We clear silt from ponds, canals and culverts and build our own field equipment. We need a tracked underwater dredging robot, so that no diver or excavator has to go in.

1. Forty a year. It is a working tool of middle price.
2. Without umbilical, discharge hose and handset it stays within 1,700 mm long, 850 wide and 800 high, with its head at any angle. Filled and ready, it weighs 500 kg at most.
3. Our surface pack gives 80 L/min at 14 MPa, with relief at 16. The umbilical brings pressure, return and drain hoses (bores 19, 25 and 10 mm) and one cable with 24 V, 5 A and RS-485.
4. Our discharge hoses take a 4 inch male camlock. It pumps 80 m³/h through a short hose, or lifts slurry 20 m at less flow. Stones to 20 mm pass; larger ones stay out.
5. It crawls on soft silt at 3 to 15 m/min. It stands nose-down on a 15° bank with 50 kg of mud and hose at its raised head, and stays put when the supply stops.
6. It clears a band as wide as its tracks, cuts 30 mm below track level, and lifts its head over 100 mm debris.
7. It works in sandy fresh water to 5 m. It may stand in the sun at 40 °C and then enter water at 4 °C. Fish live there: an oil leak must stop the pack.
8. If the head snags at full drive, nothing may bend. We haul the robot out backwards with 7.5 kN, without loading the umbilical's lines.
9. A choked intake is cleared on the bank with hand tools.
10. We are a plate-working and machine shop with a jobbing foundry nearby. Our deburring tumbler takes pieces up to 300 mm long; longer edges cost milling time.

**Design reasoning**

**What the silt and the hose bundle decide**

Soft silt decides the size of the tracks. At 460 kg, two belts 150 wide with 612 mm between wheel centres press with 4,513 N / 0.184 m² = 25 kPa. Four wheels with 150 by 100 mm contacts would press with 75 kPa. So tracks are right. They need silt with 25 / 5.14 = 5 kPa of shear strength, which has to be measured on site.

The umbilical has three hoses and a cable, so the valves must ride on the robot. A five-section bank and its driver board go into a box above the tracks. An air-filled box of 55 L would lift with 540 N, just where I need grip, and every leak would run inward. I fill it with oil instead, and a compensator keeps it 0.3 bar above the water. The 7.94 mm lid can then be a plain plate. From 40 to 4 °C the oil shrinks by 55 × 0.0007 × 36 = 1.4 L; the 3.5 L compensator, set half full, has 1.75 L either way.

**Where the pump stands**

A pump on the chassis would balance better, but its suction hose would flex and choke. I put it directly behind the hood, on a suction chamber, and let it tilt with the head. The price is weight ahead of the idlers' axles, which I have to watch on the bank.

Two opposed flights, 214 mm across with 245 pitch, bring silt to a paddle in the middle. At 50 rpm each side sweeps 25 m³/h. Creeping at 3 m/min through 100 mm of silt brings 11 m³/h in all, so the auger runs about a quarter full. The screen has 21 mm holes. The pump must pass what the screen passes: its volute has 26 mm at the tongue, and the open impeller has only three vanes.

The 200 mm impeller turns at 2,000 rpm, a tip speed of 21 m/s. With about 0.55 u²/g that gives 25 m of head. A 28 cm³ piston motor drives it directly with 55 N m, or 11.5 kW, and takes 56 L/min. The auger takes 15 and the tracks 4 each: 79 of the 80 available. Moving the head therefore slows something else.

**Drives**

Each sprocket sits on a 200 cm³ orbital wheel motor without a gearbox: 4 L/min gives 20 rpm, and 792 mm a turn makes 15.8 m/min. Rated torque of 300 N m pulls 300 / 0.126 = 2.4 kN, 4.8 kN for both. Climbing 15° dry takes 1.2 kN, which leaves 3.6 for mud and cutting.

In reverse the idler sees twice the belt's pull, 4.8 kN. Its recoil spring has 236 N/mm and is compressed by 23 mm: 5.4 kN, so it stays still at the rated torque. A stone in the belt pushes it 10 mm further, to 7.8 kN, where a tube stops it. The motor's bearings are rated 15 kN at the belt's middle.

An auger motor in line with the auger would stick out 150 mm from the side plate, into the bank. I place it inboard above the hood and bring the drive across by chain, in a case 62 deep. The 14 and 21 teeth raise 200 N m to 300. At the 300 N m peak the chain pulls 300 / 0.0428 = 7.0 kN, about a quarter of a 12B-1 chain's strength.

Two 50/28 cylinders tilt the head from 10° down to 25° up. Retracting lifts it, so the rods draw in as the head leaves the mud. The shortest lever, with the head low, is 101 mm. At 16 MPa the pair gives 2 × 21.6 kN × 0.101 m = 4.4 kN m. The 50 kg load needs 0.2 at most and a head of roughly 150 kg less than 0.4. The rest is reserve: if the head is stuck, the tracks' rear lifts before the cylinders stall. Stop tubes end the stroke before the head reaches the tracks.

**Plate, castings and faces that must stay true**

At forty a year I cut, fold and weld plate: S355 for cheeks, arms, frame plates, screen and flights, S235 for most of the rest. Most small pieces stay under 300 mm for the tumbler; frame tops (310), counterweight (330), pump deck (339) and screen (344) don't. The box flange is faced and grooved after it is welded to the wall, because a 5 mm seal cord won't follow a warped face. Pin bores are reamed in line after welding.

Pump casing, bearing frame and idlers have hollow or round shapes that suit sand casting. The impeller is cast in 42CrMo4 and hardened, and the wear plate's face is hardened too; shims reset the gap between them. The casing stays plain iron and wears.

I buy belts, motors, valve bank, compensator, bearings, chain, seals and camlock. Cassette seals with their own hard sleeves guard the wheels and the auger, so grit doesn't cut my shafts.

**Lines that move**

Hoses leave the front wall by bulkhead unions and have slack for the whole tilt. The two to the cylinder bases bend tightly, so they are 12 mm compact hose. The travel hoses leave through the floor. At the rear a wire grip holds the bundle, and its taut tether goes to a welded eye, so the lines stay slack between grip and box. At 7.5 kN the eye carries 7,500 / ((48 − 17) × 12.7) = 19 of S235's 235 MPa.

**Putting it together**

Chassis and box are welded first. Then come the box's contents, idlers, rollers, motors and sprockets. An idler draws back 30 mm, so that its belt can be levered on. The auger goes in before the left side plate, which is bolted for that reason. The pump is built on the bench and held by six deck bolts. The head is set between the cheeks, then the cylinders, and the pins follow. Last, the box is filled from below until the lid's bleed runs clear. Under the impeller's eye a hatch with six M6 bolts covers an opening of 120 by 80.

**Check against the brief**

The changes called for below are not yet in the model that follows. It isn't released without them.

- Size: met, within 1,700 × 850 × 800. About 1,480 long from recovery eye to raised hood (1,550 with shackle and thimble pulled straight), 729 wide. With the head down it stands 711 above the ground, or about 790 counting the hood's reach below the tracks.
- Mass: I planned on 350 kg dry; the pieces add up to about 410, and oil adds 50. That makes 460, under 500, to be weighed.
- Supply: the flow is met, 79 of 80 L/min. The pump motor needs 55 × 2π / 28 = 12.3 of the 14 MPa before its own losses, so these and the umbilical's have to be worked out against the 1.7 left, and tested. Coils take 5 × 0.8 = 4 of the 5 A; board and sensors have to be added up.
- Camlock: met, 4 inch male, type F.
- 80 m³/h and 20 m: I estimate 100 and 25, not both at once. To be tested.
- Stones: met. 20 mm ones pass all 47 holes of 21 mm; holes of 23 would let in stones 3 mm too large. No hole stands over a rib, which would split it, so that a stone could lodge there. The rows of holes leave 24.25 − 21 = 3.25 mm between them, so the bars behind are 3.04 thick; at 4.76 they would overlap the holes and catch 20 mm stones.
- Speed: 15.8 m/min before the motors' inner leakage, and a loss of 5 % would use up the margin. Each track must get 4.5 L/min, from the 1 to spare, which allows 15 %. At 3 m/min the motors turn at 3.8 rpm, where orbital motors may jerk: the maker has to be asked. Both ends are to be tested.
- 15° bank: without a counterweight I estimate 18° in water, but only 15° in sludge of density 1.2, with nothing in hand. This is the price of the pump in front. So a steel bar of 7.8 kg lies in the rear cross tube. On the bank it acts 0.41 m behind the idlers' contact: 7.8 × 9.81 × 0.41 = 31 N m, as much as 6 kg more at the head. That is a thin margin. To be tested; if it tips, more weight must go to the rear.
- Staying put: missed. Load-holding valves lock the oil in, but orbital motors leak inside and will creep. The travel motors must have spring-applied brakes; the room for them, within the 40 kg left under 500, has to be worked out. To be tested.
- Band: met in soft silt, partly missed in firm. The hood is 630 wide like the tracks, and the flights span 568. They end 12 short of the left plate's tabs, and as far out on the right. The tabs are tapped, since nuts and bolt ends inside them would keep the flights to 536. Firm silt in the last 31 on each side still has to slump in, so the side plates need cutting teeth.
- Depth of cut: met in soft silt. The auger reaches 38 below track level, but the hood's lip lies about 30 deeper and has to push in with it. In firm silt that push has to be worked out, and so has the chain case's, 62 outside the band and about 25 deep.
- Lift: met for 100 mm. Raised, the lowest point under the pump clears 119 and the hood 148.
- 5 m depth: the box is balanced. The chain case isn't: with 0.12 bar more as its air cools, its 3.04 cover sees 0.5 × 0.062 × 170² / 3.04² = 97 MPa of S235's 235, which holds. Seals to be tested.
- Temperature: met for oil at 40 °C, 1.4 L of 1.75. Sun heats it further; half filled at 20 °C, the compensator lasts to 65. To be measured; beyond that it must be larger.
- Leaks: met for the box, whose level sensor stops the pack before 3.5 L are lost. That sensor doesn't see a burst hose outside, so a float switch comes with the robot: it goes into the pack's tank and opens the pack's contactor when the level falls. How much oil is lost first depends on the tank, and is to be tested. The wheel hubs are packed with grease, since oil lost there would go unseen. Missed for the oil in chain case and pump: each must get a water probe that stops the pack, since water takes the place of lost oil. Where the probes sit, and how their leads cross the tilting joint and enter the box, has to be worked out. Probes to be tested.
- Snagged head: the arm's neck under its notch is the weak spot, an estimated 330 MPa at peak pull in S355. With only 7 % in hand it must be strengthened, and the flights worked out for a jammed auger's 450 N m. To be tested.
- Hauling out: met for the eye and the bought shackle, rated 20 kN, with a rope on the shackle. A pull on the umbilical itself reaches the eye through the grip, rated 15 kN, but loads the lines beyond it. The box and risers that pass the pull on to the tracks are to be tested, and so is the drag of tracks that the brakes lock when the supply is gone.
- Clearing the intake: one spanner opens the hatch, but with the head raised it hangs only about 120 mm above the ground. Only oil holds it up there, so two hardwood blocks, 145 high, come with the robot. On firm, level ground they go under the hood's side plates, which clear 148, and the pack is locked off, before a hand goes under. Reach to be tested.
- Price: not costed. It has to be, before release.

design.py (build123d, millimetres) builds the pieces and their assembly, and ends with product, the parts list, where each made piece names the folder of its shop programs. Its other words: bodies: what moves as one, the first standing still; joins: how the copies of a body hold; joints: a tree, each at 0 in the pose drawn; stops: copies that meet at the end of a range; loops: pins that close a linkage; couples: gears, screws, belts and cables; rolls: how it runs on the floor; springs: their two ends; cables: drawn only; order: each copy with the way it comes from, and how far; show: about six seconds of the product at work; along: threaded on before the wire is fixed; digs: goes into the ground; yearly: how many are made in a year; spec: the ratings, loads, sizes and flows of such a product; drives: what moves each axis; tools: tool points with their payload. Part 1 of 4:

FILE: design.py
from math import asin, atan2, copysign, cos, degrees, hypot, pi, radians, sin, sqrt, tan

from build123d import *


# Tracked hydraulic dredging robot. X forward, Y left, Z up; the box's front edge is x = 0.
RIGHT, LEFT = SIDES = (-1, 1)
T3, T5, T6, T8, T10, T13, T16, T19 = 3.04, 4.76, 6.35, 7.94, 9.53, 12.7, 15.88, 19.05  # stock plate
BEND_R = 6
EDGE_BREAK = 0.3  # on the cut edges that a hand meets
PITCH = {3: 0.5, 5: 0.8, 6: 1, 8: 1.25, 10: 1.5, 12: 1.75, 16: 2}
CLEAR = {6: 6.6, 8: 9, 10: 11, 12: 13.5, 16: 17.5}
LEAD_ANGLE, PILOT_LEAD, CASING_LEAD = 20, 1.2, 2.5  # ISO 3601-2 lead-ins for the 2 and 3 mm O-rings, their edges stoned round

# Valve box: it holds 55 L of hydraulic oil, which a compensator keeps 0.3 bar over the water outside
BOX_X, BOX_Z, BOX_HALF, BOX_R, WALL_H, FLANGE_T = -296, 323, 294, 100, 185.5, 17.5
CORNER = BOX_HALF - BOX_R
BOX_FRONT, BOX_REAR = BOX_X + BOX_HALF, BOX_X - BOX_HALF
FLOOR_Z = BOX_Z + T6
RIM_Z = FLOOR_Z + WALL_H
LID_Z = RIM_Z + FLANGE_T
LID_TOP = LID_Z + T8
RIM_OUT, RIM_IN = 300, 249
CORD_HALF, CORD_D, GROOVE_W, GROOVE_H = 258, 5, 6.8, 3.8  # the seal lies inside the bolts
GROOVE_HALF = CORD_HALF - (GROOVE_W - CORD_D) / 2  # the oil presses the seal on the groove's outer side
LID_TAP, LID_CORE = 12.5, 14.4  # blind, with a flat floor
TONGUE_TO = 40  # the floor runs on between the cheeks and locates them
SEAM_Y, SEAM_GAP = 150, 0.5
BOLT_HALF, BOLT_PITCH_SIDE, BOLT_PITCH_END = 268, 116, 144
BOLT_CORNER = CORNER + (BOLT_HALF - CORNER) * cos(radians(45))
LID_BOLTS = [
    *[((k - 1.5) * BOLT_PITCH_SIDE, s * BOLT_HALF) for s in SIDES for k in range(4)],
    *[(s * BOLT_HALF, k * BOLT_PITCH_END) for s in SIDES for k in (-1, 0, 1)],
    *[(a * BOLT_CORNER, b * BOLT_CORNER) for a in SIDES for b in SIDES],
]
SMALL, LARGE, CONNECTOR = 16, 27, 20  # ISO 6149 port threads M16x1.5 and M27x2; bulkhead connector M20x1.5
BASE_PORT_Y = 152  # far enough inboard for the hoses to the cylinders' bases to bow freely
FRONT_PORTS = {  # y, z, thread
    "right rod": (-160, 358, SMALL), "right base": (-BASE_PORT_Y, 398, SMALL), "auger B": (-160, 438, SMALL), "auger A": (-160, 478, SMALL),
    "drain": (-112, 354, SMALL), "pump A": (-112, 402, LARGE), "pump B": (108, 356, LARGE), "left base": (BASE_PORT_Y, 385, SMALL), "left rod": (160, 462, SMALL),
}
RECOVERY_Y, RECOVERY_Z, RECOVERY_REACH, RECOVERY_R, RECOVERY_HOLE = -95, 440, 110, 24, 17  # the eye stands amid the umbilical's lines
REAR_PORTS = {"pressure": (RECOVERY_Y - 52, 470, LARGE), "return": (RECOVERY_Y + 52, 470, LARGE), "leak": (0, 425, SMALL)}
CONNECTOR_AT, RELIEF_AT = (RECOVERY_Y + 45, 410), (60, 488)  # y, z on the rear wall
COMPENSATOR_AT, COMPENSATOR_D, COMPENSATOR_H, FILL_AT = (-139, 0), 180, 195, (-520, -100)  # on the floor
FLOOR_PORTS, FLOOR_TURNS = [(x, s * 30) for s in SIDES for x in (-421, -480)], (25, 0)  # for the travel motors
BLEED_AT, BLEED_PLUG = (13 - RIM_IN, 0), 8  # M8x1, in the lid just inside the flange's rear edge
BANK_X, BANK_L, BANK_W, BANK_H, BANK_RAIL = -290, 110, 380, 70, 40
BANK_Z = FLOOR_Z + T19
BANK_BOLTS = [(a * 38, b * 172) for a in SIDES for b in SIDES]
COILS = [(a * 26, k * 62) for k in range(-2, 3) for a in SIDES]
COIL_PLUGS = [(x, y + copysign(24, x), BANK_H + 36) for x, y in COILS]
SENSOR_Y, SENSOR_H = 172, 36
BOARD_AT, BOARD_L, BOARD_W, BOARD_T, SHELF_H, SPACER_H = (-481, 145), 100, 160, 1.6, 80, 7
BOARD_HOLES = [(a * (BOARD_L / 2 - 5), b * (BOARD_W / 2 - 5)) for a in SIDES for b in SIDES]
COIL_SOCKETS = [(42, (k - 4.5) * 13) for k in range(len(COILS))]
SUPPLY_SOCKET, SENSOR_SOCKET, PROBE_SOCKET, LEVEL_SOCKET = (-41, -52), (-42, 52), (-42, 30), (-42, 12)
BOARD_Z = FLOOR_Z + SHELF_H + SPACER_H
PROBE_AT = (-520, 22)

# Cheeks, hinge and cylinder anchors
ARM_Y, CHEEK_GAP, PIN_D, PIN_PLAY, PIN_HEAD = 225, 57, 20, 0.1, 10
HINGE, ANCHOR, LIFT_EYE = (241, 350), (176, 493), (36, 508)
CAP_Z, CAP_FROM, CAP_L = 484, 20, 120
WINDOW = [(85, 457, 1), (100, 430, 15), (103, 408, 12), (77, 370, 4), (128, 368, 4), (161, 415, 6), (135, 456, 30)]
BUSH_D, BUSH_L, BUSH_PRESS = 25, 26, 0.06
PIN_KNURL, PIN_END_PLAY, PIN_THREAD, GREASE_WAY, NIPPLE, NIPPLE_TAP = 20.08, 0.3, 25, 7, 8, 8  # nipple M8x1
EYE_W = CHEEK_GAP - 2

# Tracks: rubber belt 150 x 72 x 28
TRACK_Y, BELT_W, BELT_PITCH, BELT_LINKS, SPROCKET_TEETH = 240, 150, 72, 28, 11
WHEEL_R, BELT_T, LUG_H = 115, 18, 17
CORD_R = SPROCKET_TEETH * BELT_PITCH / (2 * pi)
AXLE_Z, SPROCKET_X = WHEEL_R + BELT_T + LUG_H, -420
WHEELBASE = (BELT_LINKS - SPROCKET_TEETH) * BELT_PITCH / 2
IDLER_X = SPROCKET_X + WHEELBASE
FRAME_GAP, FRAME_LOW, FRAME_TOP = 116, 56, 208
FRAME_IN, FRAME_OUT = TRACK_Y - FRAME_GAP / 2 - T13, TRACK_Y + FRAME_GAP / 2 + T8
ROLLER_R, ROLLER_L, ROLLER_XS = 42, 112, (-235, -110, 15)
ROLLER_Z = BELT_T + LUG_H + ROLLER_R
AXLE_D, WHEEL_BORE, WHEEL_BEARING_W, WHEEL_SEAL_W = 20, 47, 14, 9  # bearing 6204, cassette seal 20x47x9
CLIP_GROOVE, CLIP_GROOVE_W, CLIP_ROOM, OIL_WAY, CROSS_HOLE = 19, 1.3, 2, 6, 4  # circlip DIN 471
AXLE_COLLAR, AXLE_TAP, AXLE_PRESS, AXLE_PLAY = 26, 22, 0.01, 0.3  # seats k5; end play between the welded plates
WHEEL_SEAT, SEAT_PRESS, SEAL_OVER = WHEEL_BEARING_W + CLIP_ROOM + WHEEL_SEAL_W, 0.015, 0.2  # a ring that turns and a seal's rubber seats sit tight
FORK_W, FORK_L, FORK_H, IDLER_L = FRAME_GAP - 1.5, 150, 50, 94
FORK_GAP = FORK_W - 2 * T8
FORK_X = IDLER_X - FORK_L - T13
SLIDE_D, SLIDE_NECK, SLIDE_L, RECOIL, TAKE_UP, DRAW_BACK = 30, T13 + 1.5, T13 + 6.5, 10, 20, 30  # drawn back, the belt has 60 of slack
SPRING_D, SPRING_WIRE, SPRING_COILS, SPRING_L, SPRING_FREE = 72, 13, 6, 134, 157  # 5.4 kN fitted, over the 4.8 kN of reversing; 7.8 kN at the stop
RECOIL_TUBE, RECOIL_WALL = 42, 3
SEAT_X = FORK_X - SPRING_L - T10
BULKHEAD_X, BULKHEAD_H, TENSION_ROD_L, FRAME_TOP_XS = -188, 80, 290, (-265, 45)
SPANNER_WINDOWS, SPANNER_H = [(BULKHEAD_X - 38, BULKHEAD_X - 2), (BULKHEAD_X + T13 + 2, -88)], 84  # from, to
MOTOR_SEAT_HALF, MOTOR_RIB_Z, MOTOR_RIB_H, MOTOR_RIB_XS = 80, 69, 30, (SPROCKET_X - 28, SPROCKET_X + 135)
CROSS_XS, CROSS_Z, CROSS_W, CROSS_H, CROSS_WALL, RISER_Y = (-280, -30), 165, 80, 60, 4, 150
COUNTERWEIGHT_L, COUNTERWEIGHT_W, COUNTERWEIGHT_H = 330, 60, 50  # the cross tube is 72 by 52 inside
RISER_Z, RISER_REAR = CROSS_Z + CROSS_H / 2, BOX_REAR + 45
GUARD_X, GUARD_L, GUARD_LOW, GUARD_FOLD, GUARD_LIP, GUARD_BEND, GUARD_SPACER = -122, 784, 60, 188, 20, 35, 22
GUARD_BOLTS = [(a * 124, z) for a in SIDES for z in (106, 156)]
CHEVRON_Z, CHEVRON_H, CHEVRON_TIPS = 122, 45, (272, 318)

# Orbital motors: the auger's has the SAE A two-bolt flange; the tracks' are wheel motors, with their bearings in a nose that reaches toward the belt's middle
SAE_PILOT, SAE_PLAY, SAE_HOLES, SAE_HOLE, ORBIT_FLANGE, ORBIT_R, ORBIT_L = 82.55, 0.1, 106.4, 13, 17, 43, 150
ORBIT_PORT_Z, ORBIT_PORT_X, ORBIT_PAD = -128, 18, 50
NOSE_D, NOSE_L, TRAVEL_SQUARE, TRAVEL_PCD, TRAVEL_L, TRAVEL_PORT_Z = 108, 40, 132, 147.6, 112, -88
TRAVEL_SHAFT, AUGER_MOTOR_SHAFT = (32, 45, 103, 45), (25, 10, 53, 32)  # diameter, shoulder and end from the flange, key
PILOT_SEAT, PILOT_SEAT_H, SAE_RING, BONDED_T = 3.2, 2.8, 82.5, 1.5  # a step for a 2 mm O-ring round a pilot; sealing washers
HUB_FROM, HUB_D, HUB_PILOT, HUB_PCD, HUB_BOLTS = FRAME_IN + TRAVEL_SHAFT[1], 114, 60, 88, 6
HUB_FACE, HUB_L, HUB_HOLE = TRACK_Y - T19 / 2 - HUB_FROM, TRAVEL_SHAFT[2] - TRAVEL_SHAFT[1] + 1, 14
END_HOLE, END_SINK, END_HEAD = 10, 18, 17.9  # countersink and head of ISO 10642 M8
KEYS = {22: (6, 2.8, 3.5, 6), 25: (8, 3.3, 4, 7), 32: (10, 3.3, 5, 8)}  # DIN 6885: width, depth in the hub and in the shaft, height

# Head: u forward and w up from the hinge, with the pump upright
LIFT, LIFT_MOST, LIFT_LEAST = 20, 25, -10
HEAD_HALF = 315
HOOD_HALF = HEAD_HALF - T6
ROOF_FRONT, ROOF_SLOPE, BACK_U, BACK_LOW, FLOOR_SLOPE, FLOOR_L = (432, -58), 18, 197, -270, 31, 178
ROOF_REAR = (BACK_U, ROOF_FRONT[1] - (ROOF_FRONT[0] - BACK_U) * tan(radians(ROOF_SLOPE)))
FLOOR_LIP = (BACK_U + FLOOR_L * cos(radians(FLOOR_SLOPE)), BACK_LOW - FLOOR_L * sin(radians(FLOOR_SLOPE)))
NOSE = (313, -248, 127)
ARM_GAP, ARM_BOSS_R, BOSS_D, HORN, HORN_R, NOTCH = 33, 28, 42, (280, 27), 25, (226, -43, 62)
ARM_FOOT, ARM_HEEL = 25, -160
FRONT_WEB, TOP_WEB = ((315, 17), -42), ((32, 11), -34, 190)  # start, slope, length
TOP_WEB_R, TOP_WEB_TURN, TOP_WEB_TAIL = NOTCH[2] + 2, 100, 40  # it is rolled on round the notch and ends inside the horn
HOLLOW, UNDER_WEB_L = (11, -202, WHEEL_R + BELT_T + LUG_H + 6), 120  # clears the lugs with the head on its stop and the idler fully forward
TAB_L, TAB_W, TAB_PITCH = 112, 30, 68
SCREEN_W, SCREEN_FACE, SCREEN_MIDDLE, SCREEN_HOLE, SCREEN_PITCH = 344, 236, -212, 21, 28
SCREEN_BACK, SCREEN_ROW = SCREEN_FACE - T8, SCREEN_PITCH * sin(radians(60))
SCREEN_RIB_YS, SCREEN_BAR_FROM, SCREEN_BAR_ROWS = (SCREEN_PITCH, SCREEN_W / 2 - T5 / 2), 60, (-0.5, 1.5)
CHAMBER_HALF, CHAMBER_REAR, CHAMBER_LOW, DECK_HALF, DECK_W = 70, -80, -258, 130, -140
HATCH_FROM, HATCH_L, HATCH_W, HATCH_LAP = 95, 120, 80, 20  # along the chamber's floor, under the impeller's eye
AUGER, AUGER_R, TUBE_D, TUBE_WALL, TUBE_HALF = (351, -223), 107, 57, 4, 294
FLIGHT_FROM, FLIGHT_PITCH, FLIGHT_TURN, FLIGHT_GAP = 39, 245, 180, 0.2  # degrees at each end, for the weld
SEAL_LAND, JOURNAL, STUB_END, STUB_TAP, STUB_PLUG, AUGER_BORE, AUGER_FLOAT = 42, 35, 32.5, 18, 45, 72, 3  # cassette seal 42x72x10, barrel roller bearing 20207
STUB_COLLAR, ROOT_GAP, ROOT_D = TUBE_HALF + 10, 2, 50  # the collar's bevel and the tube's end make a groove for a butt weld through the whole wall
STUB_HEX, WHEEL_HEX = 28.5, 28.6  # 1 1/8 inch hexagon drive
BEARING_Y, BEARING_W, HOUSING_PILOT, HOUSING_PCD, HOUSING_BOLTS, HOUSING_TURN, HOUSING_RING = 322, 17, 84, 112, 6, 58.5, 92
AUGER_SEAL_W, CAP_D, CAP_W = 10, 75, 7
CHAIN_PITCH, CHAIN_LINKS, MOTOR_TEETH, AUGER_TEETH, CHAIN_Y, WHEEL_END_Y = 19.05, 40, 14, 21, 353, 363  # ISO 606 12B-1
CHAIN_SPAN, CHAIN_LEAN = 213, 34.5
DRIVE = (AUGER[0] - CHAIN_SPAN * sin(radians(CHAIN_LEAN)), AUGER[1] + CHAIN_SPAN * cos(radians(CHAIN_LEAN)))
CASE_LEAN, CASE_HALF, CASE_TOP, CASE_SHOULDER, CASE_TIP, CASE_DEPTH = 28.5, 88, 306, -34, -101, 62
RIM_T, RIM_INSET, RIM_BOLT_INSET, GASKET = 14.5, 13.5, 6.5, 1.6
CASE_BOLTS = [(0, CASE_TIP + 12), (0, CASE_TOP - RIM_BOLT_INSET), *[(s * (CASE_HALF - RIM_BOLT_INSET), 80 + k * 108) for s in SIDES for k in range(-1, 3)]]
RIM_TAP, RIM_CORE, CASE_PLUG = 10, 11.6, 8  # blind, with a flat floor; plugs M8x1
SHOE_D, SHOE_L, SHOE_AT, SHOE_STEPS = 24, 30, (125, -72), [(0, 0), (-17, 10), (0, 20), (-17, 28), (0, 36)]  # on the chain's slack run; the last hole takes up 1.6 %

# Pump: on its own axis, heights from the hinge
PUMP_U, OUTLET_REACH = -12, 237
TONGUE_GAP, TONGUE_AT, VOLUTE_STEP, CASING_WALL, PARTING_W, NECK_TURN = SCREEN_HOLE + 5, 18, 4.5, 8, -53, 27  # the volute opens from 26 at its tongue to 44 at its throat
CASING_FOOT, ROOM_TOP, ROOM_LOW, TURRET_W, TURRET_R = DECK_W + 8, -54, -110, -14, 95
IMPELLER_D, IMPELLER_BACK, IMPELLER_BORE, VANES, INLET_D, SHIM = 200, -56, 22, 3, 90, 1  # more shims close the gap to the wear plate
WEAR_PILOT, WEAR_R, WEAR_BOLT_R, WEAR_BOLT_ANGLES = 204, 119, 111, (50, 90, 130, 230, 270, 310)
PLATE_D, PLATE_RIM, PLATE_TOP, PLATE_SEAT, TURRET_PCD, TURRET_BOLTS = 144, 156, -18, -26, 172, 6
MOTOR_W, MOTOR_SQUARE, MOTOR_PILOT, MOTOR_PCD, MOTOR_FLANGE = 153, 112, 100, 125, 14  # ISO 3019-2 100B4
MOTOR_TURN, MOTOR_BEND, MOTOR_KNEE, MOTOR_PORT, MOTOR_DRAIN = 45, 23, 76, (104, 40), (22, 48)
PUMP_BORE, PUMP_JOURNAL, PUMP_BEARING_W, UPPER_BEARING, LOWER_BEARING = 62, 30, 16, 76, 30  # bearings 7206
PAIR_GAP = UPPER_BEARING - LOWER_BEARING - PUMP_BEARING_W  # both spacers are ground to it together, alike within 0.005, and stay a set
INNER_SPACER, OUTER_SPACER, SPACER_EDGE = (PUMP_JOURNAL + 0.2, 38), (54, PUMP_BORE - 0.2), 0.5  # bore and outside
SHAFT_TOP, MOTOR_SHAFT_END, HUB_LOW, SEAL_D, SEAL_SEAT, SEAL_FACE = 134, 103, -90, 25, 40, -34
MOTOR_SHOULDER, COUPLING_BORE, UNDERCUT_D = SHAFT_TOP + 3, 25.1, 33  # the motor's shaft floats in its socket
TURRET_TAP, FOOT_TAP, OUTLET_TAP, MOTOR_TAP, CUP_SQUEEZE, BELLOWS_GRIP = 18, 14.5, 10, 19, 0.8, 1.2
SHAFT_END, FACE_RING, PILOT_RING, WEAR_RING = HUB_LOW - 25, 147, 139, 199  # O-rings by their bores
OUTLET_RING, RING_GROOVE_W, RING_GROOVE_H = 105, 2.8, 1.6
PLUG_Y, PLUG_W, PLUG_SPOT = -52, 103, 2
BOWL_R, OUTLET_BORE, OUTLET_PCD, SOCKET_D, SOCKET_TOP, G4, G4_CORE, G4_PITCH = 57, 76, 94, 128, 13, 113.03, 110.2, 2.309  # ISO 228 G4

# Cylinders 50/28 x 78, measured from the anchor pin
BARREL_D, BORE_D, ROD_D = 60, 50, 28
BASE_TO, BASE_STOP, BARREL_TO, GLAND_FACE, GLAND_FROM, CYLINDER_PORTS, PORT_R = 36, 48, 254, 262, 214, (62, 204), 53
ROD_IN, ROD_OUT, ROD_TAIL, PISTON_L, EYE_NECK, ROD_THREAD = 13, 65, 24, 30, 41, 19
PISTON_AT = BASE_STOP + ROD_IN + ROD_TAIL
STOP_L = GLAND_FROM - PISTON_AT - PISTON_L - ROD_OUT
FINE, GLAND_THREAD, GLAND_CORE, BARREL_TAP, GLAND_MALE, SPANNER_PCD = 1.5, 54, 52.4, 18, 16, 48
PORT_HOLE, PORT_BORE, PORT_TAP, PORT_FLOOR, PORT_CONE, PORT_CONE_H, PORT_BOSS_D = 10, 6, 14, 16.5, 17.8, 2.4, 25  # ISO 6149-1 M16x1.5
WELD_V, WELD_V_HALF, GUIDE_T = 4, 2.5, 1.5  # the groove for the base's weld; guide rings
BASE_TAIL, BASE_FLAT_TO, EYE_R, EYE_NECK_D, EYE_HALF = 24, 28, 23, 34, ARM_GAP / 2 - 1
HORN_AT = Vector(*HINGE) + Vector(*HORN).rotate(Axis.Z, LIFT)
CYLINDER_L = (HORN_AT - Vector(*ANCHOR)).length
CYLINDER_DIP = degrees(atan2(ANCHOR[1] - HORN_AT.Y, HORN_AT.X - ANCHOR[0]))

# Remote control
REMOTE_AT, REMOTE_TURN, REMOTE_L, REMOTE_D, REMOTE_H, REMOTE_BASE, REMOTE_SLOPE = (-352, -140), 32, 186, 165, 103, 24, 20

HEAD = Pos(HINGE[0], 0, HINGE[1]) * Rot(0, -LIFT, 0)
PUMP = HEAD * Pos(PUMP_U, 0, 0)
PUMP_MOTOR = PUMP * Pos(0, 0, MOTOR_W) * Rot(0, 0, MOTOR_TURN)
KNEE = Pos(0, 0, MOTOR_KNEE) * Rot(0, -MOTOR_BEND, 0)
OUTLET = PUMP * Pos(OUTLET_REACH, 0, 0)
UPRIGHT = Rot(90, 0, 0)
FLIP = Rot(180, 0, 0)
AUGER_AXIS = HEAD * Pos(AUGER[0], 0, AUGER[1]) * UPRIGHT
DRIVE_AXIS = HEAD * Pos(DRIVE[0], 0, DRIVE[1]) * UPRIGHT
AUGER_MOTOR = DRIVE_AXIS * Pos(0, 0, HOOD_HALF) * Rot(0, 0, 90 + CHAIN_LEAN)
CASE = AUGER_AXIS * Pos(0, 0, HEAD_HALF) * Rot(0, 0, CASE_LEAN)
REMOTE = Pos(*REMOTE_AT, LID_TOP) * Rot(0, 0, REMOTE_TURN)
PANEL = Pos(0, 0, REMOTE_H) * Rot(-REMOTE_SLOPE, 0, 0)
LOW = (Align.CENTER, Align.CENTER, Align.MIN)
HIGH = (Align.CENTER, Align.CENTER, Align.MAX)


def toward(angle, length=1.0):
    return Vector(cos(radians(angle)), sin(radians(angle))) * length


def ring_of(diameter, count, start=0):
    return [tuple(toward(start + k * 360 / count, diameter / 2))[:2] for k in range(count)]


def upright(y, thickness):
    """A plate drawn in side view, its middle at y."""
    return Pos(0, y + thickness / 2, 0) * UPRIGHT


def outward(side, x, y, z):
    return Pos(x, side * y, z) * Rot(-90 * side, 0, 0)


def forward(x, y, z):
    return Pos(x, y, z) * Rot(0, 90, 0)


def cylinder_at(side):
    """Z along the rod, X downward, Y along the pins."""
    return Pos(ANCHOR[0], side * ARM_Y, ANCHOR[1]) * Rot(0, 90 + CYLINDER_DIP, 0)


def outline(*corners):
    """A sketch through corners (x, y) or (x, y, radius)."""
    points, edges, ends = [Vector(*c[:2]) for c in corners], [], []
    for k, corner in enumerate(corners):
        p = points[k]
        if len(corner) < 3 or not corner[2]:
            ends.append((p, p))
            continue
        a, b = (points[k - 1] - p).normalized(), (points[(k + 1) % len(points)] - p).normalized()
        half = radians(a.get_angle(b)) / 2
        ends.append((p + a * (corner[2] / tan(half)), p + b * (corner[2] / tan(half))))
        edges.append(Edge.make_three_point_arc(ends[-1][0], p + (a + b).normalized() * (corner[2] / sin(half) - corner[2]), ends[-1][1]))
    edges += [Edge.make_line(ends[k - 1][1], ends[k][0]) for k in range(len(ends)) if (ends[k - 1][1] - ends[k][0]).length > 1e-6]
    return face_up(edges)


def face_up(edges):
    face = Face(Wire(edges))
    return face if face.normal_at().Z > 0 else -face


def wrap(*wheels):
    """A sketch drawn anticlockwise round circles (x, y, radius); a negative radius is a hollow, 0 a corner."""
    runs, edges = [], []
    for (x0, y0, r0), (x1, y1, r1) in zip(wheels, wheels[1:] + wheels[:1]):
        normal = degrees(atan2(y1 - y0, x1 - x0) - asin((r1 - r0) / hypot(x1 - x0, y1 - y0))) - 90
        runs.append((Vector(x0, y0) + toward(normal, r0), Vector(x1, y1) + toward(normal, r1), normal))
    for k, (x, y, r) in enumerate(wheels):
        if r:
            turn = (runs[k][2] - runs[k - 1][2]) % 360 - 360 * (r < 0)
            edges.append(Edge.make_three_point_arc(runs[k - 1][1], Vector(x, y) + toward(runs[k - 1][2] + turn / 2, r), runs[k][0]))
        edges.append(Edge.make_line(*runs[k][:2]))
    return face_up(edges)


def folded(points, thickness, radius=BEND_R):
    """The section of a bent strip: points run anticlockwise along its outside."""
    p = [Vector(*q) for q in points]
    normals = [(b - a).normalized().rotate(Axis.Z, 90) for a, b in zip(p, p[1:])]
    inside = [q + (m + n) * (thickness / (1 + m.dot(n))) for q, m, n in zip(p, normals[:1] + normals, normals + normals[-1:])]
    bent = lambda k: 0 < k < len(p) - 1
    return outline(*[(q.X, q.Y, (radius + thickness) * bent(k)) for k, q in enumerate(p)], *[(q.X, q.Y, radius * bent(k)) for k, q in enumerate(inside)][::-1])


def half_section(*corners):
    """A sketch to revolve about Z through corners (diameter, z) or (diameter, z, chamfer)."""
    p, points = [Vector(c[0] / 2, c[1]) for c in corners], []
    for k, corner in enumerate(corners):
        points += [p[k] + (p[j % len(p)] - p[k]).normalized() * corner[2] for j in (k - 1, k + 1)] if len(corner) > 2 else [p[k]]
    return Plane.XZ * outline(*[(q.X, q.Y) for q in points])


def sleeve(bore, outside, low, high, edge=0):
    return half_section(*[(d, z, edge)[:3 if edge else 2] for d, z in ((bore, low), (outside, low), (outside, high), (bore, high))])


def blind_thread(d, depth, pitch=None):
    """A tapped hole down from z = 0, with its run-out and drill point."""
    pitch = pitch or PITCH[d]
    core, floor = round(d - pitch + 0.01, 1), depth + 2 * pitch
    return Solid.revolve(half_section((0, 0), (d, 0), (d, -depth), (core, -depth), (core, -floor), (0, -floor - 0.3 * core)), 360, Axis.Z)


def drilled(d, start, end):
    """A blind hole along Z, with its drill point."""
    return Solid.revolve(half_section((0, start), (d, start), (d, end), (0, end + copysign(0.3 * d, end - start))), 360, Axis.Z)


def keyed_bore(d):
    width, depth = KEYS[d][:2]
    with BuildSketch() as bore:
        Circle(d / 2)
        Rectangle(d / 2 + depth, width, align=(Align.MIN, Align.CENTER))
    return bore.sketch


def rounded_square(half):
    with BuildSketch() as square:
        RectangleRounded(2 * half, 2 * half, half - CORNER)
    return square.sketch


def flat_bar(length, width, thickness):
    with BuildPart() as bar:
        Box(length, width, thickness, align=(Align.MIN, Align.CENTER, Align.MIN))
    return bar.part


def o_ring(bore, cord):
    with BuildPart() as ring:
        Torus((bore + cord) / 2, cord / 2)
    return ring.part


def plain_ring(bore, outside, width, edge=0):
    with BuildPart() as ring:
        revolve(sleeve(bore, outside, 0, width, edge), Axis.Z)
    return ring.part


def lead_in(d, mouth, length):
    """Corners of the cone that squeezes an O-ring into a bore, from its mouth inward; a negative length runs down."""
    return [(d + 2 * abs(length) * tan(radians(LEAD_ANGLE)), mouth), (d, mouth + length)]


def pilot_seat(d, mouth):
    """Corners of the step for an O-ring round a pilot, from its mouth down to its floor."""
    return [*lead_in(d + PILOT_SEAT, mouth, -PILOT_LEAD), (d + PILOT_SEAT, mouth - PILOT_SEAT_H)]


def ring_groove(bore):
    """The groove in a face for a 2 mm O-ring."""
    return plain_ring(bore + 2 - RING_GROOVE_W, bore + 2 + RING_GROOVE_W, RING_GROOVE_H)


# ---------------------------------------------------------------- valve box and chassis

def wall_port(x, y, z):
    """On the outside of the front or rear wall, Z pointing out."""
    return Pos(x, y, z) * Rot(0, 90 if x > BOX_X else -90, 0)


def make_box_wall():
    with BuildPart() as wall:
        with BuildSketch():
            add(rounded_square(BOX_HALF))
            add(rounded_square(BOX_HALF - T6), mode=Mode.SUBTRACT)
            with Locations((-BOX_HALF, SEAM_Y)):
                Rectangle(4 * T6, SEAM_GAP, mode=Mode.SUBTRACT)
        extrude(amount=WALL_H)
        for x, ports in ((BOX_HALF, FRONT_PORTS.values()), (-BOX_HALF, [*REAR_PORTS.values(), (*CONNECTOR_AT, CONNECTOR), (*RELIEF_AT, LARGE)])):
            for y, z, thread in ports:
                with Locations(forward(x, y, z - FLOOR_Z)):
                    Hole(thread / 2 + 0.25, 2 * T6)
    return wall.part


def make_box_floor():
    with BuildPart() as floor:
        with BuildSketch():
            add(rounded_square(BOX_HALF))
            with Locations(*[(CORNER, s * ARM_Y) for s in SIDES]):
                Rectangle(TONGUE_TO - BOX_X - CORNER, CHEEK_GAP, align=(Align.MIN, Align.CENTER))
        extrude(amount=T6)
        with Locations(*[(x - BOX_X, y) for x, y in (*FLOOR_PORTS, COMPENSATOR_AT, FILL_AT)]):  # travel motor lines, compensator and fill valve
            Hole(SMALL / 2 + 0.25)
    return floor.part


def flange_blank(thickness):
    with BuildPart() as ring:
        with BuildSketch():
            add(rounded_square(RIM_OUT))
            add(rounded_square(RIM_IN), mode=Mode.SUBTRACT)
        extrude(amount=thickness)
    return ring.part


def make_box_flange():  # welded on the wall, then faced and grooved in one set-up
    with BuildPart() as flange:
        add(flange_blank(FLANGE_T))
        with BuildSketch(Plane.XY.offset(FLANGE_T)):  # seal groove
            add(rounded_square(GROOVE_HALF + GROOVE_W / 2))
            add(rounded_square(GROOVE_HALF - GROOVE_W / 2), mode=Mode.SUBTRACT)
        extrude(amount=-GROOVE_H, mode=Mode.SUBTRACT)
        with Locations(*[(*p, FLANGE_T) for p in LID_BOLTS]):
            Hole(4, LID_TAP)
            Hole(3.4, LID_CORE)
    return flange.part


def make_lid():  # a plain plate that its bolts draw flat; it bears only the oil's 0.5 bar
    with BuildPart() as lid:
        extrude(rounded_square(BOX_HALF), T8)
        with Locations(*LID_BOLTS):
            Hole(CLEAR[8] / 2)
        with Locations(BLEED_AT):  # the air leaves here as the box is filled
            Hole(BLEED_PLUG / 2)
    return lid.part


def make_lid_seal():
    with BuildPart() as cord:
        with BuildSketch(Plane.XZ):
            with Locations((CORD_HALF, 0)):
                Circle(CORD_D / 2)
        sweep(path=rounded_square(CORD_HALF).wire())
    return cord.part


def cheek(rear, top):
    with BuildPart() as plate:
        extrude(wrap((rear, BOX_Z, 0), (*HINGE, HINGE[1] - BOX_Z), (273, 454, -79), (*ANCHOR, 24), (132, CAP_Z + 25, -22), *top, (rear, CAP_Z + 2, 0)), T10)
        extrude(outline(*WINDOW), T10, mode=Mode.SUBTRACT)
        with Locations(HINGE, ANCHOR):
            Hole(PIN_D / 2)
    return plate.part


def make_outer_cheek():
    rear = BOX_X + CORNER + sqrt(BOX_R**2 - (ARM_Y + CHEEK_GAP / 2 - CORNER) ** 2)
    with BuildPart() as plate:
        add(cheek(rear, [(98, CAP_Z + 29, -28), (*LIFT_EYE, 30), (-3, CAP_Z + 10, -8)]))
        with Locations(LIFT_EYE):
            Hole(14)
    return plate.part


def make_inner_cheek():
    return cheek(BOX_FRONT, [])


def make_cheek_cap():
    with BuildPart() as cap:
        add(flat_bar(CAP_L, CHEEK_GAP, T6))
        with Locations((CAP_L - 42, 0)):
            with GridLocations(52, 28, 2, 2):  # for lamp or camera brackets
                Hole(CLEAR[6] / 2)
    return cap.part


def make_riser():
    rear, front = CROSS_XS[0] - CROSS_W / 2, CROSS_XS[1] + CROSS_W / 2
    with BuildPart() as riser:
        extrude(outline((rear + 8, RISER_Z), (front - 8, RISER_Z), (BOX_FRONT - 15, BOX_Z), (RISER_REAR, BOX_Z), (RISER_REAR, BOX_Z - 20), (rear - 30, BOX_Z - 55, 30)), T6)
        with BuildSketch():
            with Locations((sum(CROSS_XS) / 2, (RISER_Z + BOX_Z) / 2)):
                SlotOverall(200, 60)
        extrude(amount=T6, mode=Mode.SUBTRACT)
    return riser.part


def make_cross_tube():
    with BuildPart() as tube:
        with BuildSketch():
            RectangleRounded(CROSS_W, CROSS_H, 2 * CROSS_WALL)
            RectangleRounded(CROSS_W - 2 * CROSS_WALL, CROSS_H - 2 * CROSS_WALL, CROSS_WALL, mode=Mode.SUBTRACT)
        extrude(amount=FRAME_IN, both=True)
    return tube.part


def make_counterweight():  # lies in the rear cross tube, against tipping over the idlers
    return flat_bar(COUNTERWEIGHT_L, COUNTERWEIGHT_W, COUNTERWEIGHT_H)


def make_recovery_eye():  # spans the rear wall from floor to flange, and takes the umbilical's tether
    with BuildPart() as eye:
        extrude(wrap((0, BOX_Z, 0), (12, BOX_Z, 0), (RECOVERY_REACH, RECOVERY_Z, RECOVERY_R), (12, RIM_Z, 0), (0, RIM_Z, 0)), T13)
        with Locations((RECOVERY_REACH, RECOVERY_Z)):
            Hole(RECOVERY_HOLE / 2)
    return eye.part


def make_bank_rail():
    with BuildPart() as rail:
        Box(BANK_L + 20, BANK_RAIL, T19, align=LOW)
        with Locations(*[(x, 0) for x, y in BANK_BOLTS if y > 0]):
            Hole(4)
    return rail.part


def make_board_shelf():
    half = BOARD_W / 2 + 6
    with BuildPart() as shelf:
        extrude(Plane.YZ * folded([(half, 0), (half, SHELF_H), (-half, SHELF_H), (-half, 0)], T3, T3), BOARD_L / 2 + 5, both=True)
        with Locations(*BOARD_HOLES):
            Hole(1.5)
    return shelf.part


def make_driver_board():  # ten solenoid outputs, RS-485 from the surface
    with BuildPart() as board:
        Box(BOARD_L, BOARD_W, BOARD_T, align=LOW)
        with Locations(*BOARD_HOLES):
            Hole(1.6)
    return board.part


# ---------------------------------------------------------------- track units

def travel_screws():
    return ring_of(TRAVEL_PCD, 4, 45)


def frame_plate(thickness, *rear):
    with BuildPart() as plate:
        extrude(wrap(*rear, (ROLLER_XS[-1] + 30, FRAME_LOW + 20, 20), (IDLER_X + TAKE_UP, AXLE_Z, 40), (IDLER_X - 100, FRAME_TOP - 20, 20)), thickness)
        with BuildSketch():
            with Locations((IDLER_X + (TAKE_UP - DRAW_BACK) / 2, AXLE_Z)):
                SlotCenterToCenter(TAKE_UP + DRAW_BACK, SLIDE_D + 0.6)
            for start, end in SPANNER_WINDOWS:  # over the lock nut, and over the jacking and spring nuts
                with Locations(((start + end) / 2, AXLE_Z)):
                    RectangleRounded(end - start, SPANNER_H, 5)
        extrude(amount=thickness, mode=Mode.SUBTRACT)
        with Locations(*[(x, ROLLER_Z) for x in ROLLER_XS]):
            Hole(CLEAR[10] / 2)
    return plate.part


def make_inner_frame_plate():
    screws = [(SPROCKET_X + x, AXLE_Z + z) for x, z in travel_screws()]
    corners = [(x, z, MOTOR_SEAT_HALF - abs(z - AXLE_Z)) for x, z in screws if x < SPROCKET_X]
    with BuildPart() as plate:
        add(frame_plate(T13, (MOTOR_RIB_XS[1] + 40, FRAME_TOP, 0), (MOTOR_RIB_XS[1], AXLE_Z + MOTOR_SEAT_HALF - 10, 10), *corners, (ROLLER_XS[0] - 30, FRAME_LOW + 20, 20)))
        with Locations((SPROCKET_X, AXLE_Z)):
            Hole(NOSE_D / 2 + 0.2)
        with Locations(*screws):
            Hole(6)
    return plate.part


def make_outer_frame_plate():
    with BuildPart() as plate:
        add(frame_plate(T8, (ROLLER_XS[0] - 35, FRAME_TOP - 12, 12), (ROLLER_XS[0] - 27, FRAME_LOW + 20, 20)))
        with Locations(*[(GUARD_X + x, z) for x, z in GUARD_BOLTS]):
            Hole(4)
    return plate.part


def make_motor_rib():  # over and under the travel motor's seat, against the belt's pull
    rear, front = MOTOR_RIB_XS
    with BuildPart() as rib:
        extrude(outline((rear, 0), (front, 0), (front, 10), (front - 50, MOTOR_RIB_H, 20), (rear + 12, MOTOR_RIB_H, 5), (rear, 10)), T6)
    return rib.part


def make_frame_top():
    return flat_bar(FRAME_TOP_XS[1] - FRAME_TOP_XS[0], FRAME_GAP, T6)


def make_tension_bulkhead():
    with BuildPart() as plate:
        Box(BULKHEAD_H, FRAME_GAP, T13, align=LOW)
        Hole(CLEAR[16] / 2)
    return plate.part


def make_fork_back():
    with BuildPart() as plate:
        Box(FORK_H, FORK_GAP, T13, align=LOW)
        Cylinder(SPRING_D / 2, T13, align=LOW)
        Hole(CLEAR[16] / 2)
    return plate.part


def make_fork_leg():
    with BuildPart() as leg:
        rear = FORK_X - IDLER_X - 8
        extrude(wrap((rear, -FORK_H / 2, 0), (0, 0, FORK_H / 2), (rear, FORK_H / 2, 0)), T8)
        Hole(CLEAR[10] / 2)
    return leg.part


def make_slide_bush():
    with BuildPart() as bush:
        revolve(half_section((CLEAR[10], 0), (SLIDE_D, 0, 0.5), (SLIDE_D, SLIDE_NECK), (48, SLIDE_NECK), (48, SLIDE_L, 1), (CLEAR[10], SLIDE_L)), Axis.Z)
    return bush.part


def make_spring_seat():
    return plain_ring(CLEAR[16], SPRING_D, T10)


def make_recoil_stop():  # guides the spring and ends its stroke
    return plain_ring(RECOIL_TUBE - 2 * RECOIL_WALL, RECOIL_TUBE, SPRING_L - RECOIL)


def make_recoil_spring():
    return plain_ring(SPRING_D - 2 * SPRING_WIRE, SPRING_D, SPRING_L)


def wheel_bore(length, waist):
    end, seat, d = length / 2, length / 2 - WHEEL_SEAT, WHEEL_BORE - SEAT_PRESS
    return [(d, end, 1), (d, seat), (waist, seat), (waist, -seat), (d, -seat), (d, -end, 1)]


def make_roller():  # waisted for the belt's guide horns
    end, d = ROLLER_L / 2, 2 * ROLLER_R
    with BuildPart() as roller:
        revolve(half_section((d, -end, 2), (d, -26), (48, -26), (48, 26), (d, 26), (d, end, 2), *wheel_bore(ROLLER_L, 32)), Axis.Z)
    return roller.part


IDLER_RIM, IDLER_WEB, IDLER_HUB, IDLER_CORE = 12, 6, 68, 36  # half widths and diameters


def idler_face(stock=0):
    """One side of the idler, from the tread to the hub's end."""
    return [(2 * WHEEL_R - 28, IDLER_RIM + stock), (2 * WHEEL_R - 40, IDLER_WEB), (IDLER_HUB + 14, IDLER_WEB), (IDLER_HUB + 2, IDLER_WEB + 6), (IDLER_HUB, IDLER_L / 2 + stock)]


def make_idler():
    with BuildPart() as idler:
        face = [(2 * WHEEL_R, IDLER_RIM, 2), *idler_face()]
        revolve(half_section(*[(c[0], -c[1], *c[2:]) for c in face[::-1]], *face, *wheel_bore(IDLER_L, IDLER_CORE)), Axis.Z)
    return idler.part


def axle(length, wheel):  # the hub is packed with grease through the outer bolt's hole
    end, seat, d = length / 2, wheel / 2 - WHEEL_SEAT, AXLE_D + AXLE_PRESS
    clip = seat + WHEEL_BEARING_W
    half = [(AXLE_COLLAR, seat), (d, seat), (d, clip), (CLIP_GROOVE, clip), (CLIP_GROOVE, clip + CLIP_GROOVE_W), (d, clip + CLIP_GROOVE_W), (d, end, 1), (0, end)]
    with BuildPart() as pin:
        revolve(half_section(*[(c[0], -c[1], *c[2:]) for c in half[::-1]], *half), Axis.Z)
        with Locations(Pos(0, 0, end), FLIP * Pos(0, 0, end)):
            add(blind_thread(10, AXLE_TAP), mode=Mode.SUBTRACT)
        add(drilled(OIL_WAY, end, -CROSS_HOLE), mode=Mode.SUBTRACT)
        with Locations(forward(AXLE_COLLAR / 2, 0, 0)):
            Hole(CROSS_HOLE / 2, AXLE_COLLAR / 2)
    return pin.part


def make_roller_axle():
    return axle(FRAME_GAP - AXLE_PLAY, ROLLER_L)


def make_idler_axle():
    return axle(FORK_GAP - AXLE_PLAY, IDLER_L)


def make_track_sprocket():
    with BuildPart() as sprocket:
        with BuildSketch():
            Circle(WHEEL_R)
            with PolarLocations(0, SPROCKET_TEETH, 180):
                add(outline((WHEEL_R - 5, -15), (WHEEL_R + BELT_T, -5.5, 3), (WHEEL_R + BELT_T, 5.5, 3), (WHEEL_R - 5, 15)))
            with Locations(*ring_of(156, HUB_BOLTS, 30)):
                Circle(20, mode=Mode.SUBTRACT)
        extrude(amount=T19)
        Hole(HUB_PILOT / 2 + 0.2)
        with Locations(*ring_of(HUB_PCD, HUB_BOLTS)):
            Hole(HUB_HOLE / 2)
    return sprocket.part


def make_sprocket_hub():
    d, step = TRAVEL_SHAFT[0], HUB_FACE + T19
    with BuildPart() as hub:
        revolve(half_section((d, 0, 0.5), (HUB_D, 0, 1), (HUB_D, HUB_FACE, 1), (HUB_PILOT, HUB_FACE), (HUB_PILOT, step), (52, step + 4), (52, HUB_L, 1), (d, HUB_L, 0.5)), Axis.Z)
        extrude(keyed_bore(d), HUB_L, mode=Mode.SUBTRACT)
        with Locations(*ring_of(HUB_PCD, HUB_BOLTS)):
            Hole(6)
    return hub.part


def make_end_washer():  # its screw lies flush, 4.6 under the chain case's cover
    with BuildPart() as washer:
        Cylinder(22, T6, align=LOW)
        with Locations((0, 0, T6)):
            CounterSinkHole(END_HOLE / 2, END_SINK / 2, counter_sink_angle=90)
    return washer.part


def make_guard():
    lip_half, middle = GUARD_L / 2 - 48, (GUARD_LOW + GUARD_FOLD) / 2
    rise, r = GUARD_FOLD - middle, GUARD_FOLD - middle - 1
    with BuildPart() as lip:
        fold = Axis((0, rise, -BEND_R), (-1, 0, 0))
        revolve(Plane.XZ.offset(-rise) * outline((-lip_half, 0), (lip_half, 0), (lip_half, T5), (-lip_half, T5)), fold, GUARD_BEND)
        extrude(outline((-lip_half, rise), (lip_half, rise), (lip_half - 30, rise + GUARD_LIP, 30), (30 - lip_half, rise + GUARD_LIP, 30)).rotate(fold, GUARD_BEND), T5)
    with BuildPart() as guard:
        with BuildSketch():
            add(wrap((lip_half, GUARD_FOLD, 0), (-lip_half, GUARD_FOLD, 0), (r - GUARD_L / 2, middle, r), (-lip_half, GUARD_LOW, 0), (lip_half, GUARD_LOW, 0), (GUARD_L / 2 - r, middle, r)))
            for s in SIDES:
                for tip in CHEVRON_TIPS:
                    add(outline((s * tip, CHEVRON_Z), (s * (tip - 52), CHEVRON_Z + CHEVRON_H), (s * (tip - 22), CHEVRON_Z), (s * (tip - 52), CHEVRON_Z - CHEVRON_H)), mode=Mode.SUBTRACT)
            with Locations(*GUARD_BOLTS):
                Circle(CLEAR[8] / 2, mode=Mode.SUBTRACT)
        extrude(amount=T5)
        with Locations(*[Pos(0, middle) * Rot(0, 0, turn) for turn in (0, 180)]):
            add(lip.part)
    return guard.part


def make_guard_spacer():
    return plain_ring(CLEAR[8], 20, GUARD_SPACER, 0.5)


def belt_place(s):
    """On the belt's inside, s along the cords from the sprocket's rear; X runs along it, Y points out."""
    arc, s = pi * CORD_R, (s - pi * CORD_R / 2) % (BELT_LINKS * BELT_PITCH)
    back = s >= WHEELBASE + arc
    s -= back * (WHEELBASE + arc)
    half = Pos(min(s, WHEELBASE) - WHEELBASE / 2, 0) * Rot(0, 0, -degrees(max(s - WHEELBASE, 0) / CORD_R))
    return Rot(0, 0, 180 * back) * half * Pos(0, WHEEL_R)


def make_track():
    top, edge = BELT_T + LUG_H, BELT_W / 2
    with BuildPart() as lug:
        extrude(Plane.XY.offset(16) * outline((-15, BELT_T - 3), (15, BELT_T - 3), (9, top), (-9, top)), edge - 17)
        extrude(Plane.XY.offset(16) * outline((0, BELT_T - 7), (30, BELT_T - 7), (25, top - 3), (0, top)), 16)
    with BuildPart() as belt:
        with BuildSketch():
            SlotCenterToCenter(WHEELBASE, 2 * (WHEEL_R + BELT_T))
            SlotCenterToCenter(WHEELBASE, 2 * WHEEL_R, mode=Mode.SUBTRACT)
        extrude(amount=edge, both=True)
        with Locations(*[belt_place((k + 0.5 - 0.25 * s) * BELT_PITCH) * Rot(0, 90 - 90 * s, 0) for k in range(BELT_LINKS) for s in SIDES]):
            add(lug.part)
        with Locations(*[belt_place((k + 0.5) * BELT_PITCH) * Pos(0, 0, s * 19 - 4.5) for k in range(BELT_LINKS) for s in SIDES]):  # guide horns
            add(Solid.extrude(outline((-14, 2), (-6, -15), (6, -15), (14, 2)), (0, 0, 9)))
        with Locations(*[belt_place(k * BELT_PITCH) * Pos(0, BELT_T / 2 - 2) for k in range(BELT_LINKS)]):  # windows for the sprocket
            Box(36, BELT_T + 8, 24, mode=Mode.SUBTRACT)
    return belt.part

# ---------------------------------------------------------------- head

def case_outline(inset=0):
    """The chain case about the auger's axis, anticlockwise from its tip."""
    slant = atan2(CASE_SHOULDER - CASE_TIP, CASE_HALF)
    half, tip = CASE_HALF - inset, CASE_TIP + inset / cos(slant)
    shoulder = tip + half * tan(slant)
    return [(0, tip), (half, shoulder), (half, CASE_TOP - inset), (-half, CASE_TOP - inset), (-half, shoulder)]


def tab_places():
    """Inside the roof, back and floor, X along each."""
    off = Pos(0, -T5 - TAB_W / 2)
    return [
        Pos(*ROOF_FRONT) * Rot(0, 0, ROOF_SLOPE) * Pos(-TAB_L / 2 - 8, 0) * off,
        Pos(BACK_U, ROOF_REAR[1] - TAB_L / 2 - 9) * Rot(0, 0, 90) * off,
        Pos(*FLOOR_LIP) * Rot(0, 0, 180 - FLOOR_SLOPE) * Pos(TAB_L / 2 + 8, 0) * off,
    ]


def tab_bolts():
    return [place * Pos(s * TAB_PITCH / 2, -2) for place in tab_places() for s in SIDES]


def make_hood():
    with BuildPart() as hood:
        extrude(folded([ROOF_FRONT, ROOF_REAR, (BACK_U, BACK_LOW), FLOOR_LIP], T5), HOOD_HALF, both=True)
        low, high = CHAMBER_LOW + 12, DECK_W - 24
        with BuildSketch(Plane.YZ.offset(BACK_U)):  # suction port
            with Locations(((low + high) / 2, 0)):
                RectangleRounded(high - low, 2 * CHAMBER_HALF - 16, 15)
        extrude(amount=T5, mode=Mode.SUBTRACT)
    return hood.part


def side_plate(with_case):
    with BuildPart() as plate:
        with BuildSketch():
            add(wrap((*ROOF_FRONT, 0), (BACK_U - 8, ROOF_REAR[1] - 2.6, 0), (BACK_U - 8, BACK_LOW - 12, 0), (NOSE[0] + 12, NOSE[1] - NOSE[2] + 1, 0), (NOSE[0], NOSE[1], NOSE[2] - 0.5)))
            if with_case:
                with Locations(Pos(*AUGER) * Rot(0, 0, CASE_LEAN)):
                    add(outline(*[(*p, 4) for p in case_outline(-1)]))
        extrude(amount=T6)
        with Locations(AUGER):
            Hole(HOUSING_PILOT / 2 + 0.2)
            with Locations(*ring_of(HOUSING_PCD, HOUSING_BOLTS, HOUSING_TURN)):
                Hole(3)
    return plate.part


def make_drive_side_plate():
    with BuildPart() as plate:
        add(side_plate(True))
        with Locations(Pos(*DRIVE) * Rot(0, 0, 90 + CHAIN_LEAN)):  # SAE A seat: the flange bears on bare steel, and an O-ring seals the pilot
            Hole((SAE_PILOT + SAE_PLAY) / 2)
            with Locations(FLIP):
                add(Solid.revolve(half_section((0, 0), *pilot_seat(SAE_PILOT, 0), (0, -PILOT_SEAT_H)), 360, Axis.Z), mode=Mode.SUBTRACT)
            with Locations(*ring_of(SAE_HOLES, 2)):
                Hole(SAE_HOLE / 2)
        with Locations(Pos(*AUGER) * Rot(0, 0, CASE_LEAN)):
            with Locations(*CASE_BOLTS):
                Hole(CLEAR[6] / 2)
    return plate.part


def make_bolted_side_plate():
    with BuildPart() as plate:
        add(side_plate(False))
        with Locations(*tab_bolts()):
            Hole(CLEAR[10] / 2)
    return plate.part


def make_side_tab():
    with BuildPart() as tab:
        extrude(outline((-TAB_L / 2, TAB_W / 2), (-TAB_L / 2, -TAB_W / 2, 20), (TAB_L / 2, -TAB_W / 2, 20), (TAB_L / 2, TAB_W / 2)), T10)
        with Locations(*[(s * TAB_PITCH / 2, -2) for s in SIDES]):  # tapped, so that nothing stands in the flights' way
            Hole(5)
    return tab.part


def make_arm_plate():
    foot = Vector(*ROOF_FRONT) - toward(ROOF_SLOPE, ARM_FOOT)
    with BuildPart() as arm:
        with BuildSketch():
            add(wrap((0, 0, ARM_BOSS_R), (*HOLLOW[:2], -HOLLOW[2]), (BACK_U, ARM_HEEL, 0), (*ROOF_REAR, 0), (foot.X, foot.Y, 0), (420, 46, -90), (*HORN, HORN_R), (*NOTCH[:2], -NOTCH[2])))
        extrude(amount=T10)
        Hole(BOSS_D / 2 + 0.2)
        with Locations(HORN):
            Hole(PIN_D / 2)
    return arm.part


def front_web():
    """It runs down to the hood's roof."""
    start, slope = FRONT_WEB
    height = (Vector(*start) + toward(slope - 90, T6) - Vector(*ROOF_FRONT)).dot(toward(ROOF_SLOPE + 90))
    return start, slope, height / sin(radians(ROOF_SLOPE - slope))


def make_front_web():
    return flat_bar(front_web()[2], ARM_GAP, T6)


def make_top_web():  # the flange of the arm's neck under the notch; there it is welded from both sides, before the arm goes on the hood
    length = TOP_WEB[2]
    roll = Axis((length, 0, T6 + TOP_WEB_R), (0, -1, 0))
    with BuildPart() as web:
        add(flat_bar(length, ARM_GAP, T6))
        end = web.faces().sort_by(Axis.X)[-1]
        revolve(end, roll, TOP_WEB_TURN)
        extrude(end.rotate(roll, TOP_WEB_TURN), TOP_WEB_TAIL)
    return web.part


def make_under_web():  # closes the arm's box over its hollow
    return flat_bar(UNDER_WEB_L, ARM_GAP, T6)


def under_web():
    slope = TOP_WEB[1]
    start = Vector(*HOLLOW[:2]) + toward(slope + 90, HOLLOW[2] + T6 + 1) - toward(slope, UNDER_WEB_L / 2)
    return (start.X, start.Y), slope, UNDER_WEB_L


def web_at(web, side):
    (u, w), slope, length = web
    return HEAD * Pos(u, side * ARM_Y, w) * Rot(0, -slope, 0) * Pos(0, 0, -T6)


def make_hinge_boss():
    return plain_ring(BUSH_D, BOSS_D, EYE_W, 0.5)


def make_bush():
    return plain_ring(PIN_D, BUSH_D + BUSH_PRESS, BUSH_L, 0.5)


def pivot_blank(width):
    d, grip = PIN_D - PIN_PLAY, width + PIN_END_PLAY
    end = -grip - PIN_THREAD
    with BuildPart() as pin:
        revolve(half_section((0, 0), (PIN_KNURL, 0), (PIN_KNURL, 2 - T10), (d, 1 - T10), (d, 3 - grip), (d - 1, -grip), (13, -grip), (13, -grip - 3), (16, -grip - 3), (16, end, 1.5), (0, end)), Axis.Z)
        add(hexagon(24, 0, PIN_HEAD))
    return pin.part


def grease_way(width, in_head):
    """Its mouth, and its floor just past the cross hole."""
    return (PIN_HEAD, -CROSS_HOLE - width / 2) if in_head else (-width - PIN_END_PLAY - PIN_THREAD, CROSS_HOLE - width / 2)


def pivot_pin(width, in_head=False):
    """Its knurl is pressed into the fork, so that only the bushes wear; its nut stops on the shoulder with 40 N m."""
    mouth, floor = grease_way(width, in_head)
    with BuildPart() as pin:
        add(pivot_blank(width))
        add(drilled(GREASE_WAY, mouth, floor), mode=Mode.SUBTRACT)  # grease way
        add(rod(NIPPLE, *sorted((mouth, mouth + copysign(NIPPLE_TAP, floor - mouth)))), mode=Mode.SUBTRACT)
        with Locations(Pos(0, PIN_D / 2, -width / 2) * Rot(-90, 0, 0)):
            Hole(CROSS_HOLE / 2, PIN_D / 2)
    return pin.part


def make_cheek_pin():
    return pivot_pin(CHEEK_GAP + 2 * T10)


def make_horn_pin():  # greased through its head, which faces away from the chain case; the nipple's thread also takes a puller
    return pivot_pin(ARM_GAP + 2 * T10, in_head=True)


def hood_inside(u):
    """The heights of the floor and of the roof."""
    return BACK_LOW - (u - BACK_U) * tan(radians(FLOOR_SLOPE)) + T5 / cos(radians(FLOOR_SLOPE)), ROOF_REAR[1] + (u - BACK_U) * tan(radians(ROOF_SLOPE)) - T5 / cos(radians(ROOF_SLOPE))


def make_screen():  # welded to floor and roof
    low, high = hood_inside(SCREEN_BACK)
    with BuildPart() as screen:
        with BuildSketch():
            with Locations((0, (low + high) / 2)):
                Rectangle(SCREEN_W, high - low)
            with Locations(*[((k - 5 + j % 2 / 2) * SCREEN_PITCH, SCREEN_MIDDLE + (j - 2) * SCREEN_ROW) for j in range(5) for k in range(11 - j % 2) if j % 2 or abs(k - 5) != 1]):  # none over a rib
                Circle(SCREEN_HOLE / 2, mode=Mode.SUBTRACT)
        extrude(amount=T8)
    return screen.part


def make_screen_rib():  # backs the screen across the suction port, and closes its ends
    back = BACK_U + T5
    (rear_low, rear_high), (front_low, front_high) = hood_inside(back), hood_inside(SCREEN_BACK)
    with BuildPart() as rib:
        extrude(outline((back, rear_low, BEND_R + 1), (SCREEN_BACK, front_low), (SCREEN_BACK, front_high), (back, rear_high, BEND_R + 1)), T5)
    return rib.part


def make_screen_bar():  # backs the screen along the flow, between two rows of holes
    return flat_bar(SCREEN_RIB_YS[1] - T5 / 2 - SCREEN_BAR_FROM, SCREEN_BACK - BACK_U - T5, T3)


CHAMBER = [(CHAMBER_REAR, DECK_W - T10), (CHAMBER_REAR, -215), (BACK_U - 60, CHAMBER_LOW), (BACK_U, CHAMBER_LOW)]


def hatch_place():
    """On the outside of the chamber's floor, Z pointing out and X along it."""
    knee, run = Vector(*CHAMBER[1]), (Vector(*CHAMBER[2]) - Vector(*CHAMBER[1])).normalized()
    return Location(Plane(knee + run * HATCH_FROM, x_dir=run, z_dir=run.rotate(Axis.Z, -90)))


HATCH_SCREWS = [(k * (HATCH_L + HATCH_LAP) / 2, s * (HATCH_W + HATCH_LAP) / 2) for k in (-1, 0, 1) for s in SIDES]


def make_chamber_floor():
    with BuildPart() as floor:
        extrude(folded(CHAMBER, T5), CHAMBER_HALF - T5, both=True)
        with BuildSketch(Plane(hatch_place())):  # a hand reaches the impeller's eye and the screen's back
            RectangleRounded(HATCH_L, HATCH_W, 15)
            with Locations(*HATCH_SCREWS):
                Circle(3)
        extrude(amount=-T5, mode=Mode.SUBTRACT)
    return floor.part


def make_hatch():
    with BuildPart() as hatch:
        with BuildSketch():
            RectangleRounded(HATCH_L + 2 * HATCH_LAP, HATCH_W + 2 * HATCH_LAP, 10)
        extrude(amount=T3)
        with Locations(*HATCH_SCREWS):
            Hole(CLEAR[6] / 2)
    return hatch.part


def make_chamber_side():
    with BuildPart() as side:
        extrude(outline(CHAMBER[0], *[(*p, BEND_R + T5) for p in CHAMBER[1:3]], CHAMBER[3], (BACK_U, DECK_W - T10)), T5)
    return side.part


def wear_bolts():
    return [tuple(toward(a, WEAR_BOLT_R))[:2] for a in WEAR_BOLT_ANGLES]


def wear_screws():
    """They hold the wear plate on the casing, and their heads locate the pump on its deck."""
    return ring_of(2 * WEAR_BOLT_R, 2)


def make_pump_deck():
    front = BACK_U - PUMP_U
    with BuildPart() as deck:
        extrude(wrap((0, 0, DECK_HALF), (front, -CHAMBER_HALF - 15, 0), (front, CHAMBER_HALF + 15, 0)), T10)
        Hole(INLET_D / 2 + 10)
        with Locations(*wear_bolts()):
            Hole(CLEAR[8] / 2)
        with Locations(*wear_screws()):
            Hole(CLEAR[12] / 2)
    return deck.part


def case_plugs():
    """On the rim's edge, Z pointing out: the drain in the nose, and the filler in the top."""
    tip, shoulder, top, far = [Vector(*p, RIM_T / 2) for p in case_outline(-1)[:4]]
    return [Location(Plane(a + (b - a) * share, x_dir=(0, 0, 1), z_dir=(b - a).rotate(Axis.Z, -90))) for a, b, share in ((tip, shoulder, 0.3), (top, far, 0.25))]


def case_ring(thickness):
    with BuildPart() as ring:
        with BuildSketch():
            add(outline(*[(*p, 4) for p in case_outline(-1)]))
            side, top = CASE_HALF - RIM_INSET, CASE_TOP - RIM_INSET
            add(wrap((0, 0, side), (side - 15, top - 15, 15), (15 - side, top - 15, 15)), mode=Mode.SUBTRACT)
        extrude(amount=thickness)
    return ring.part
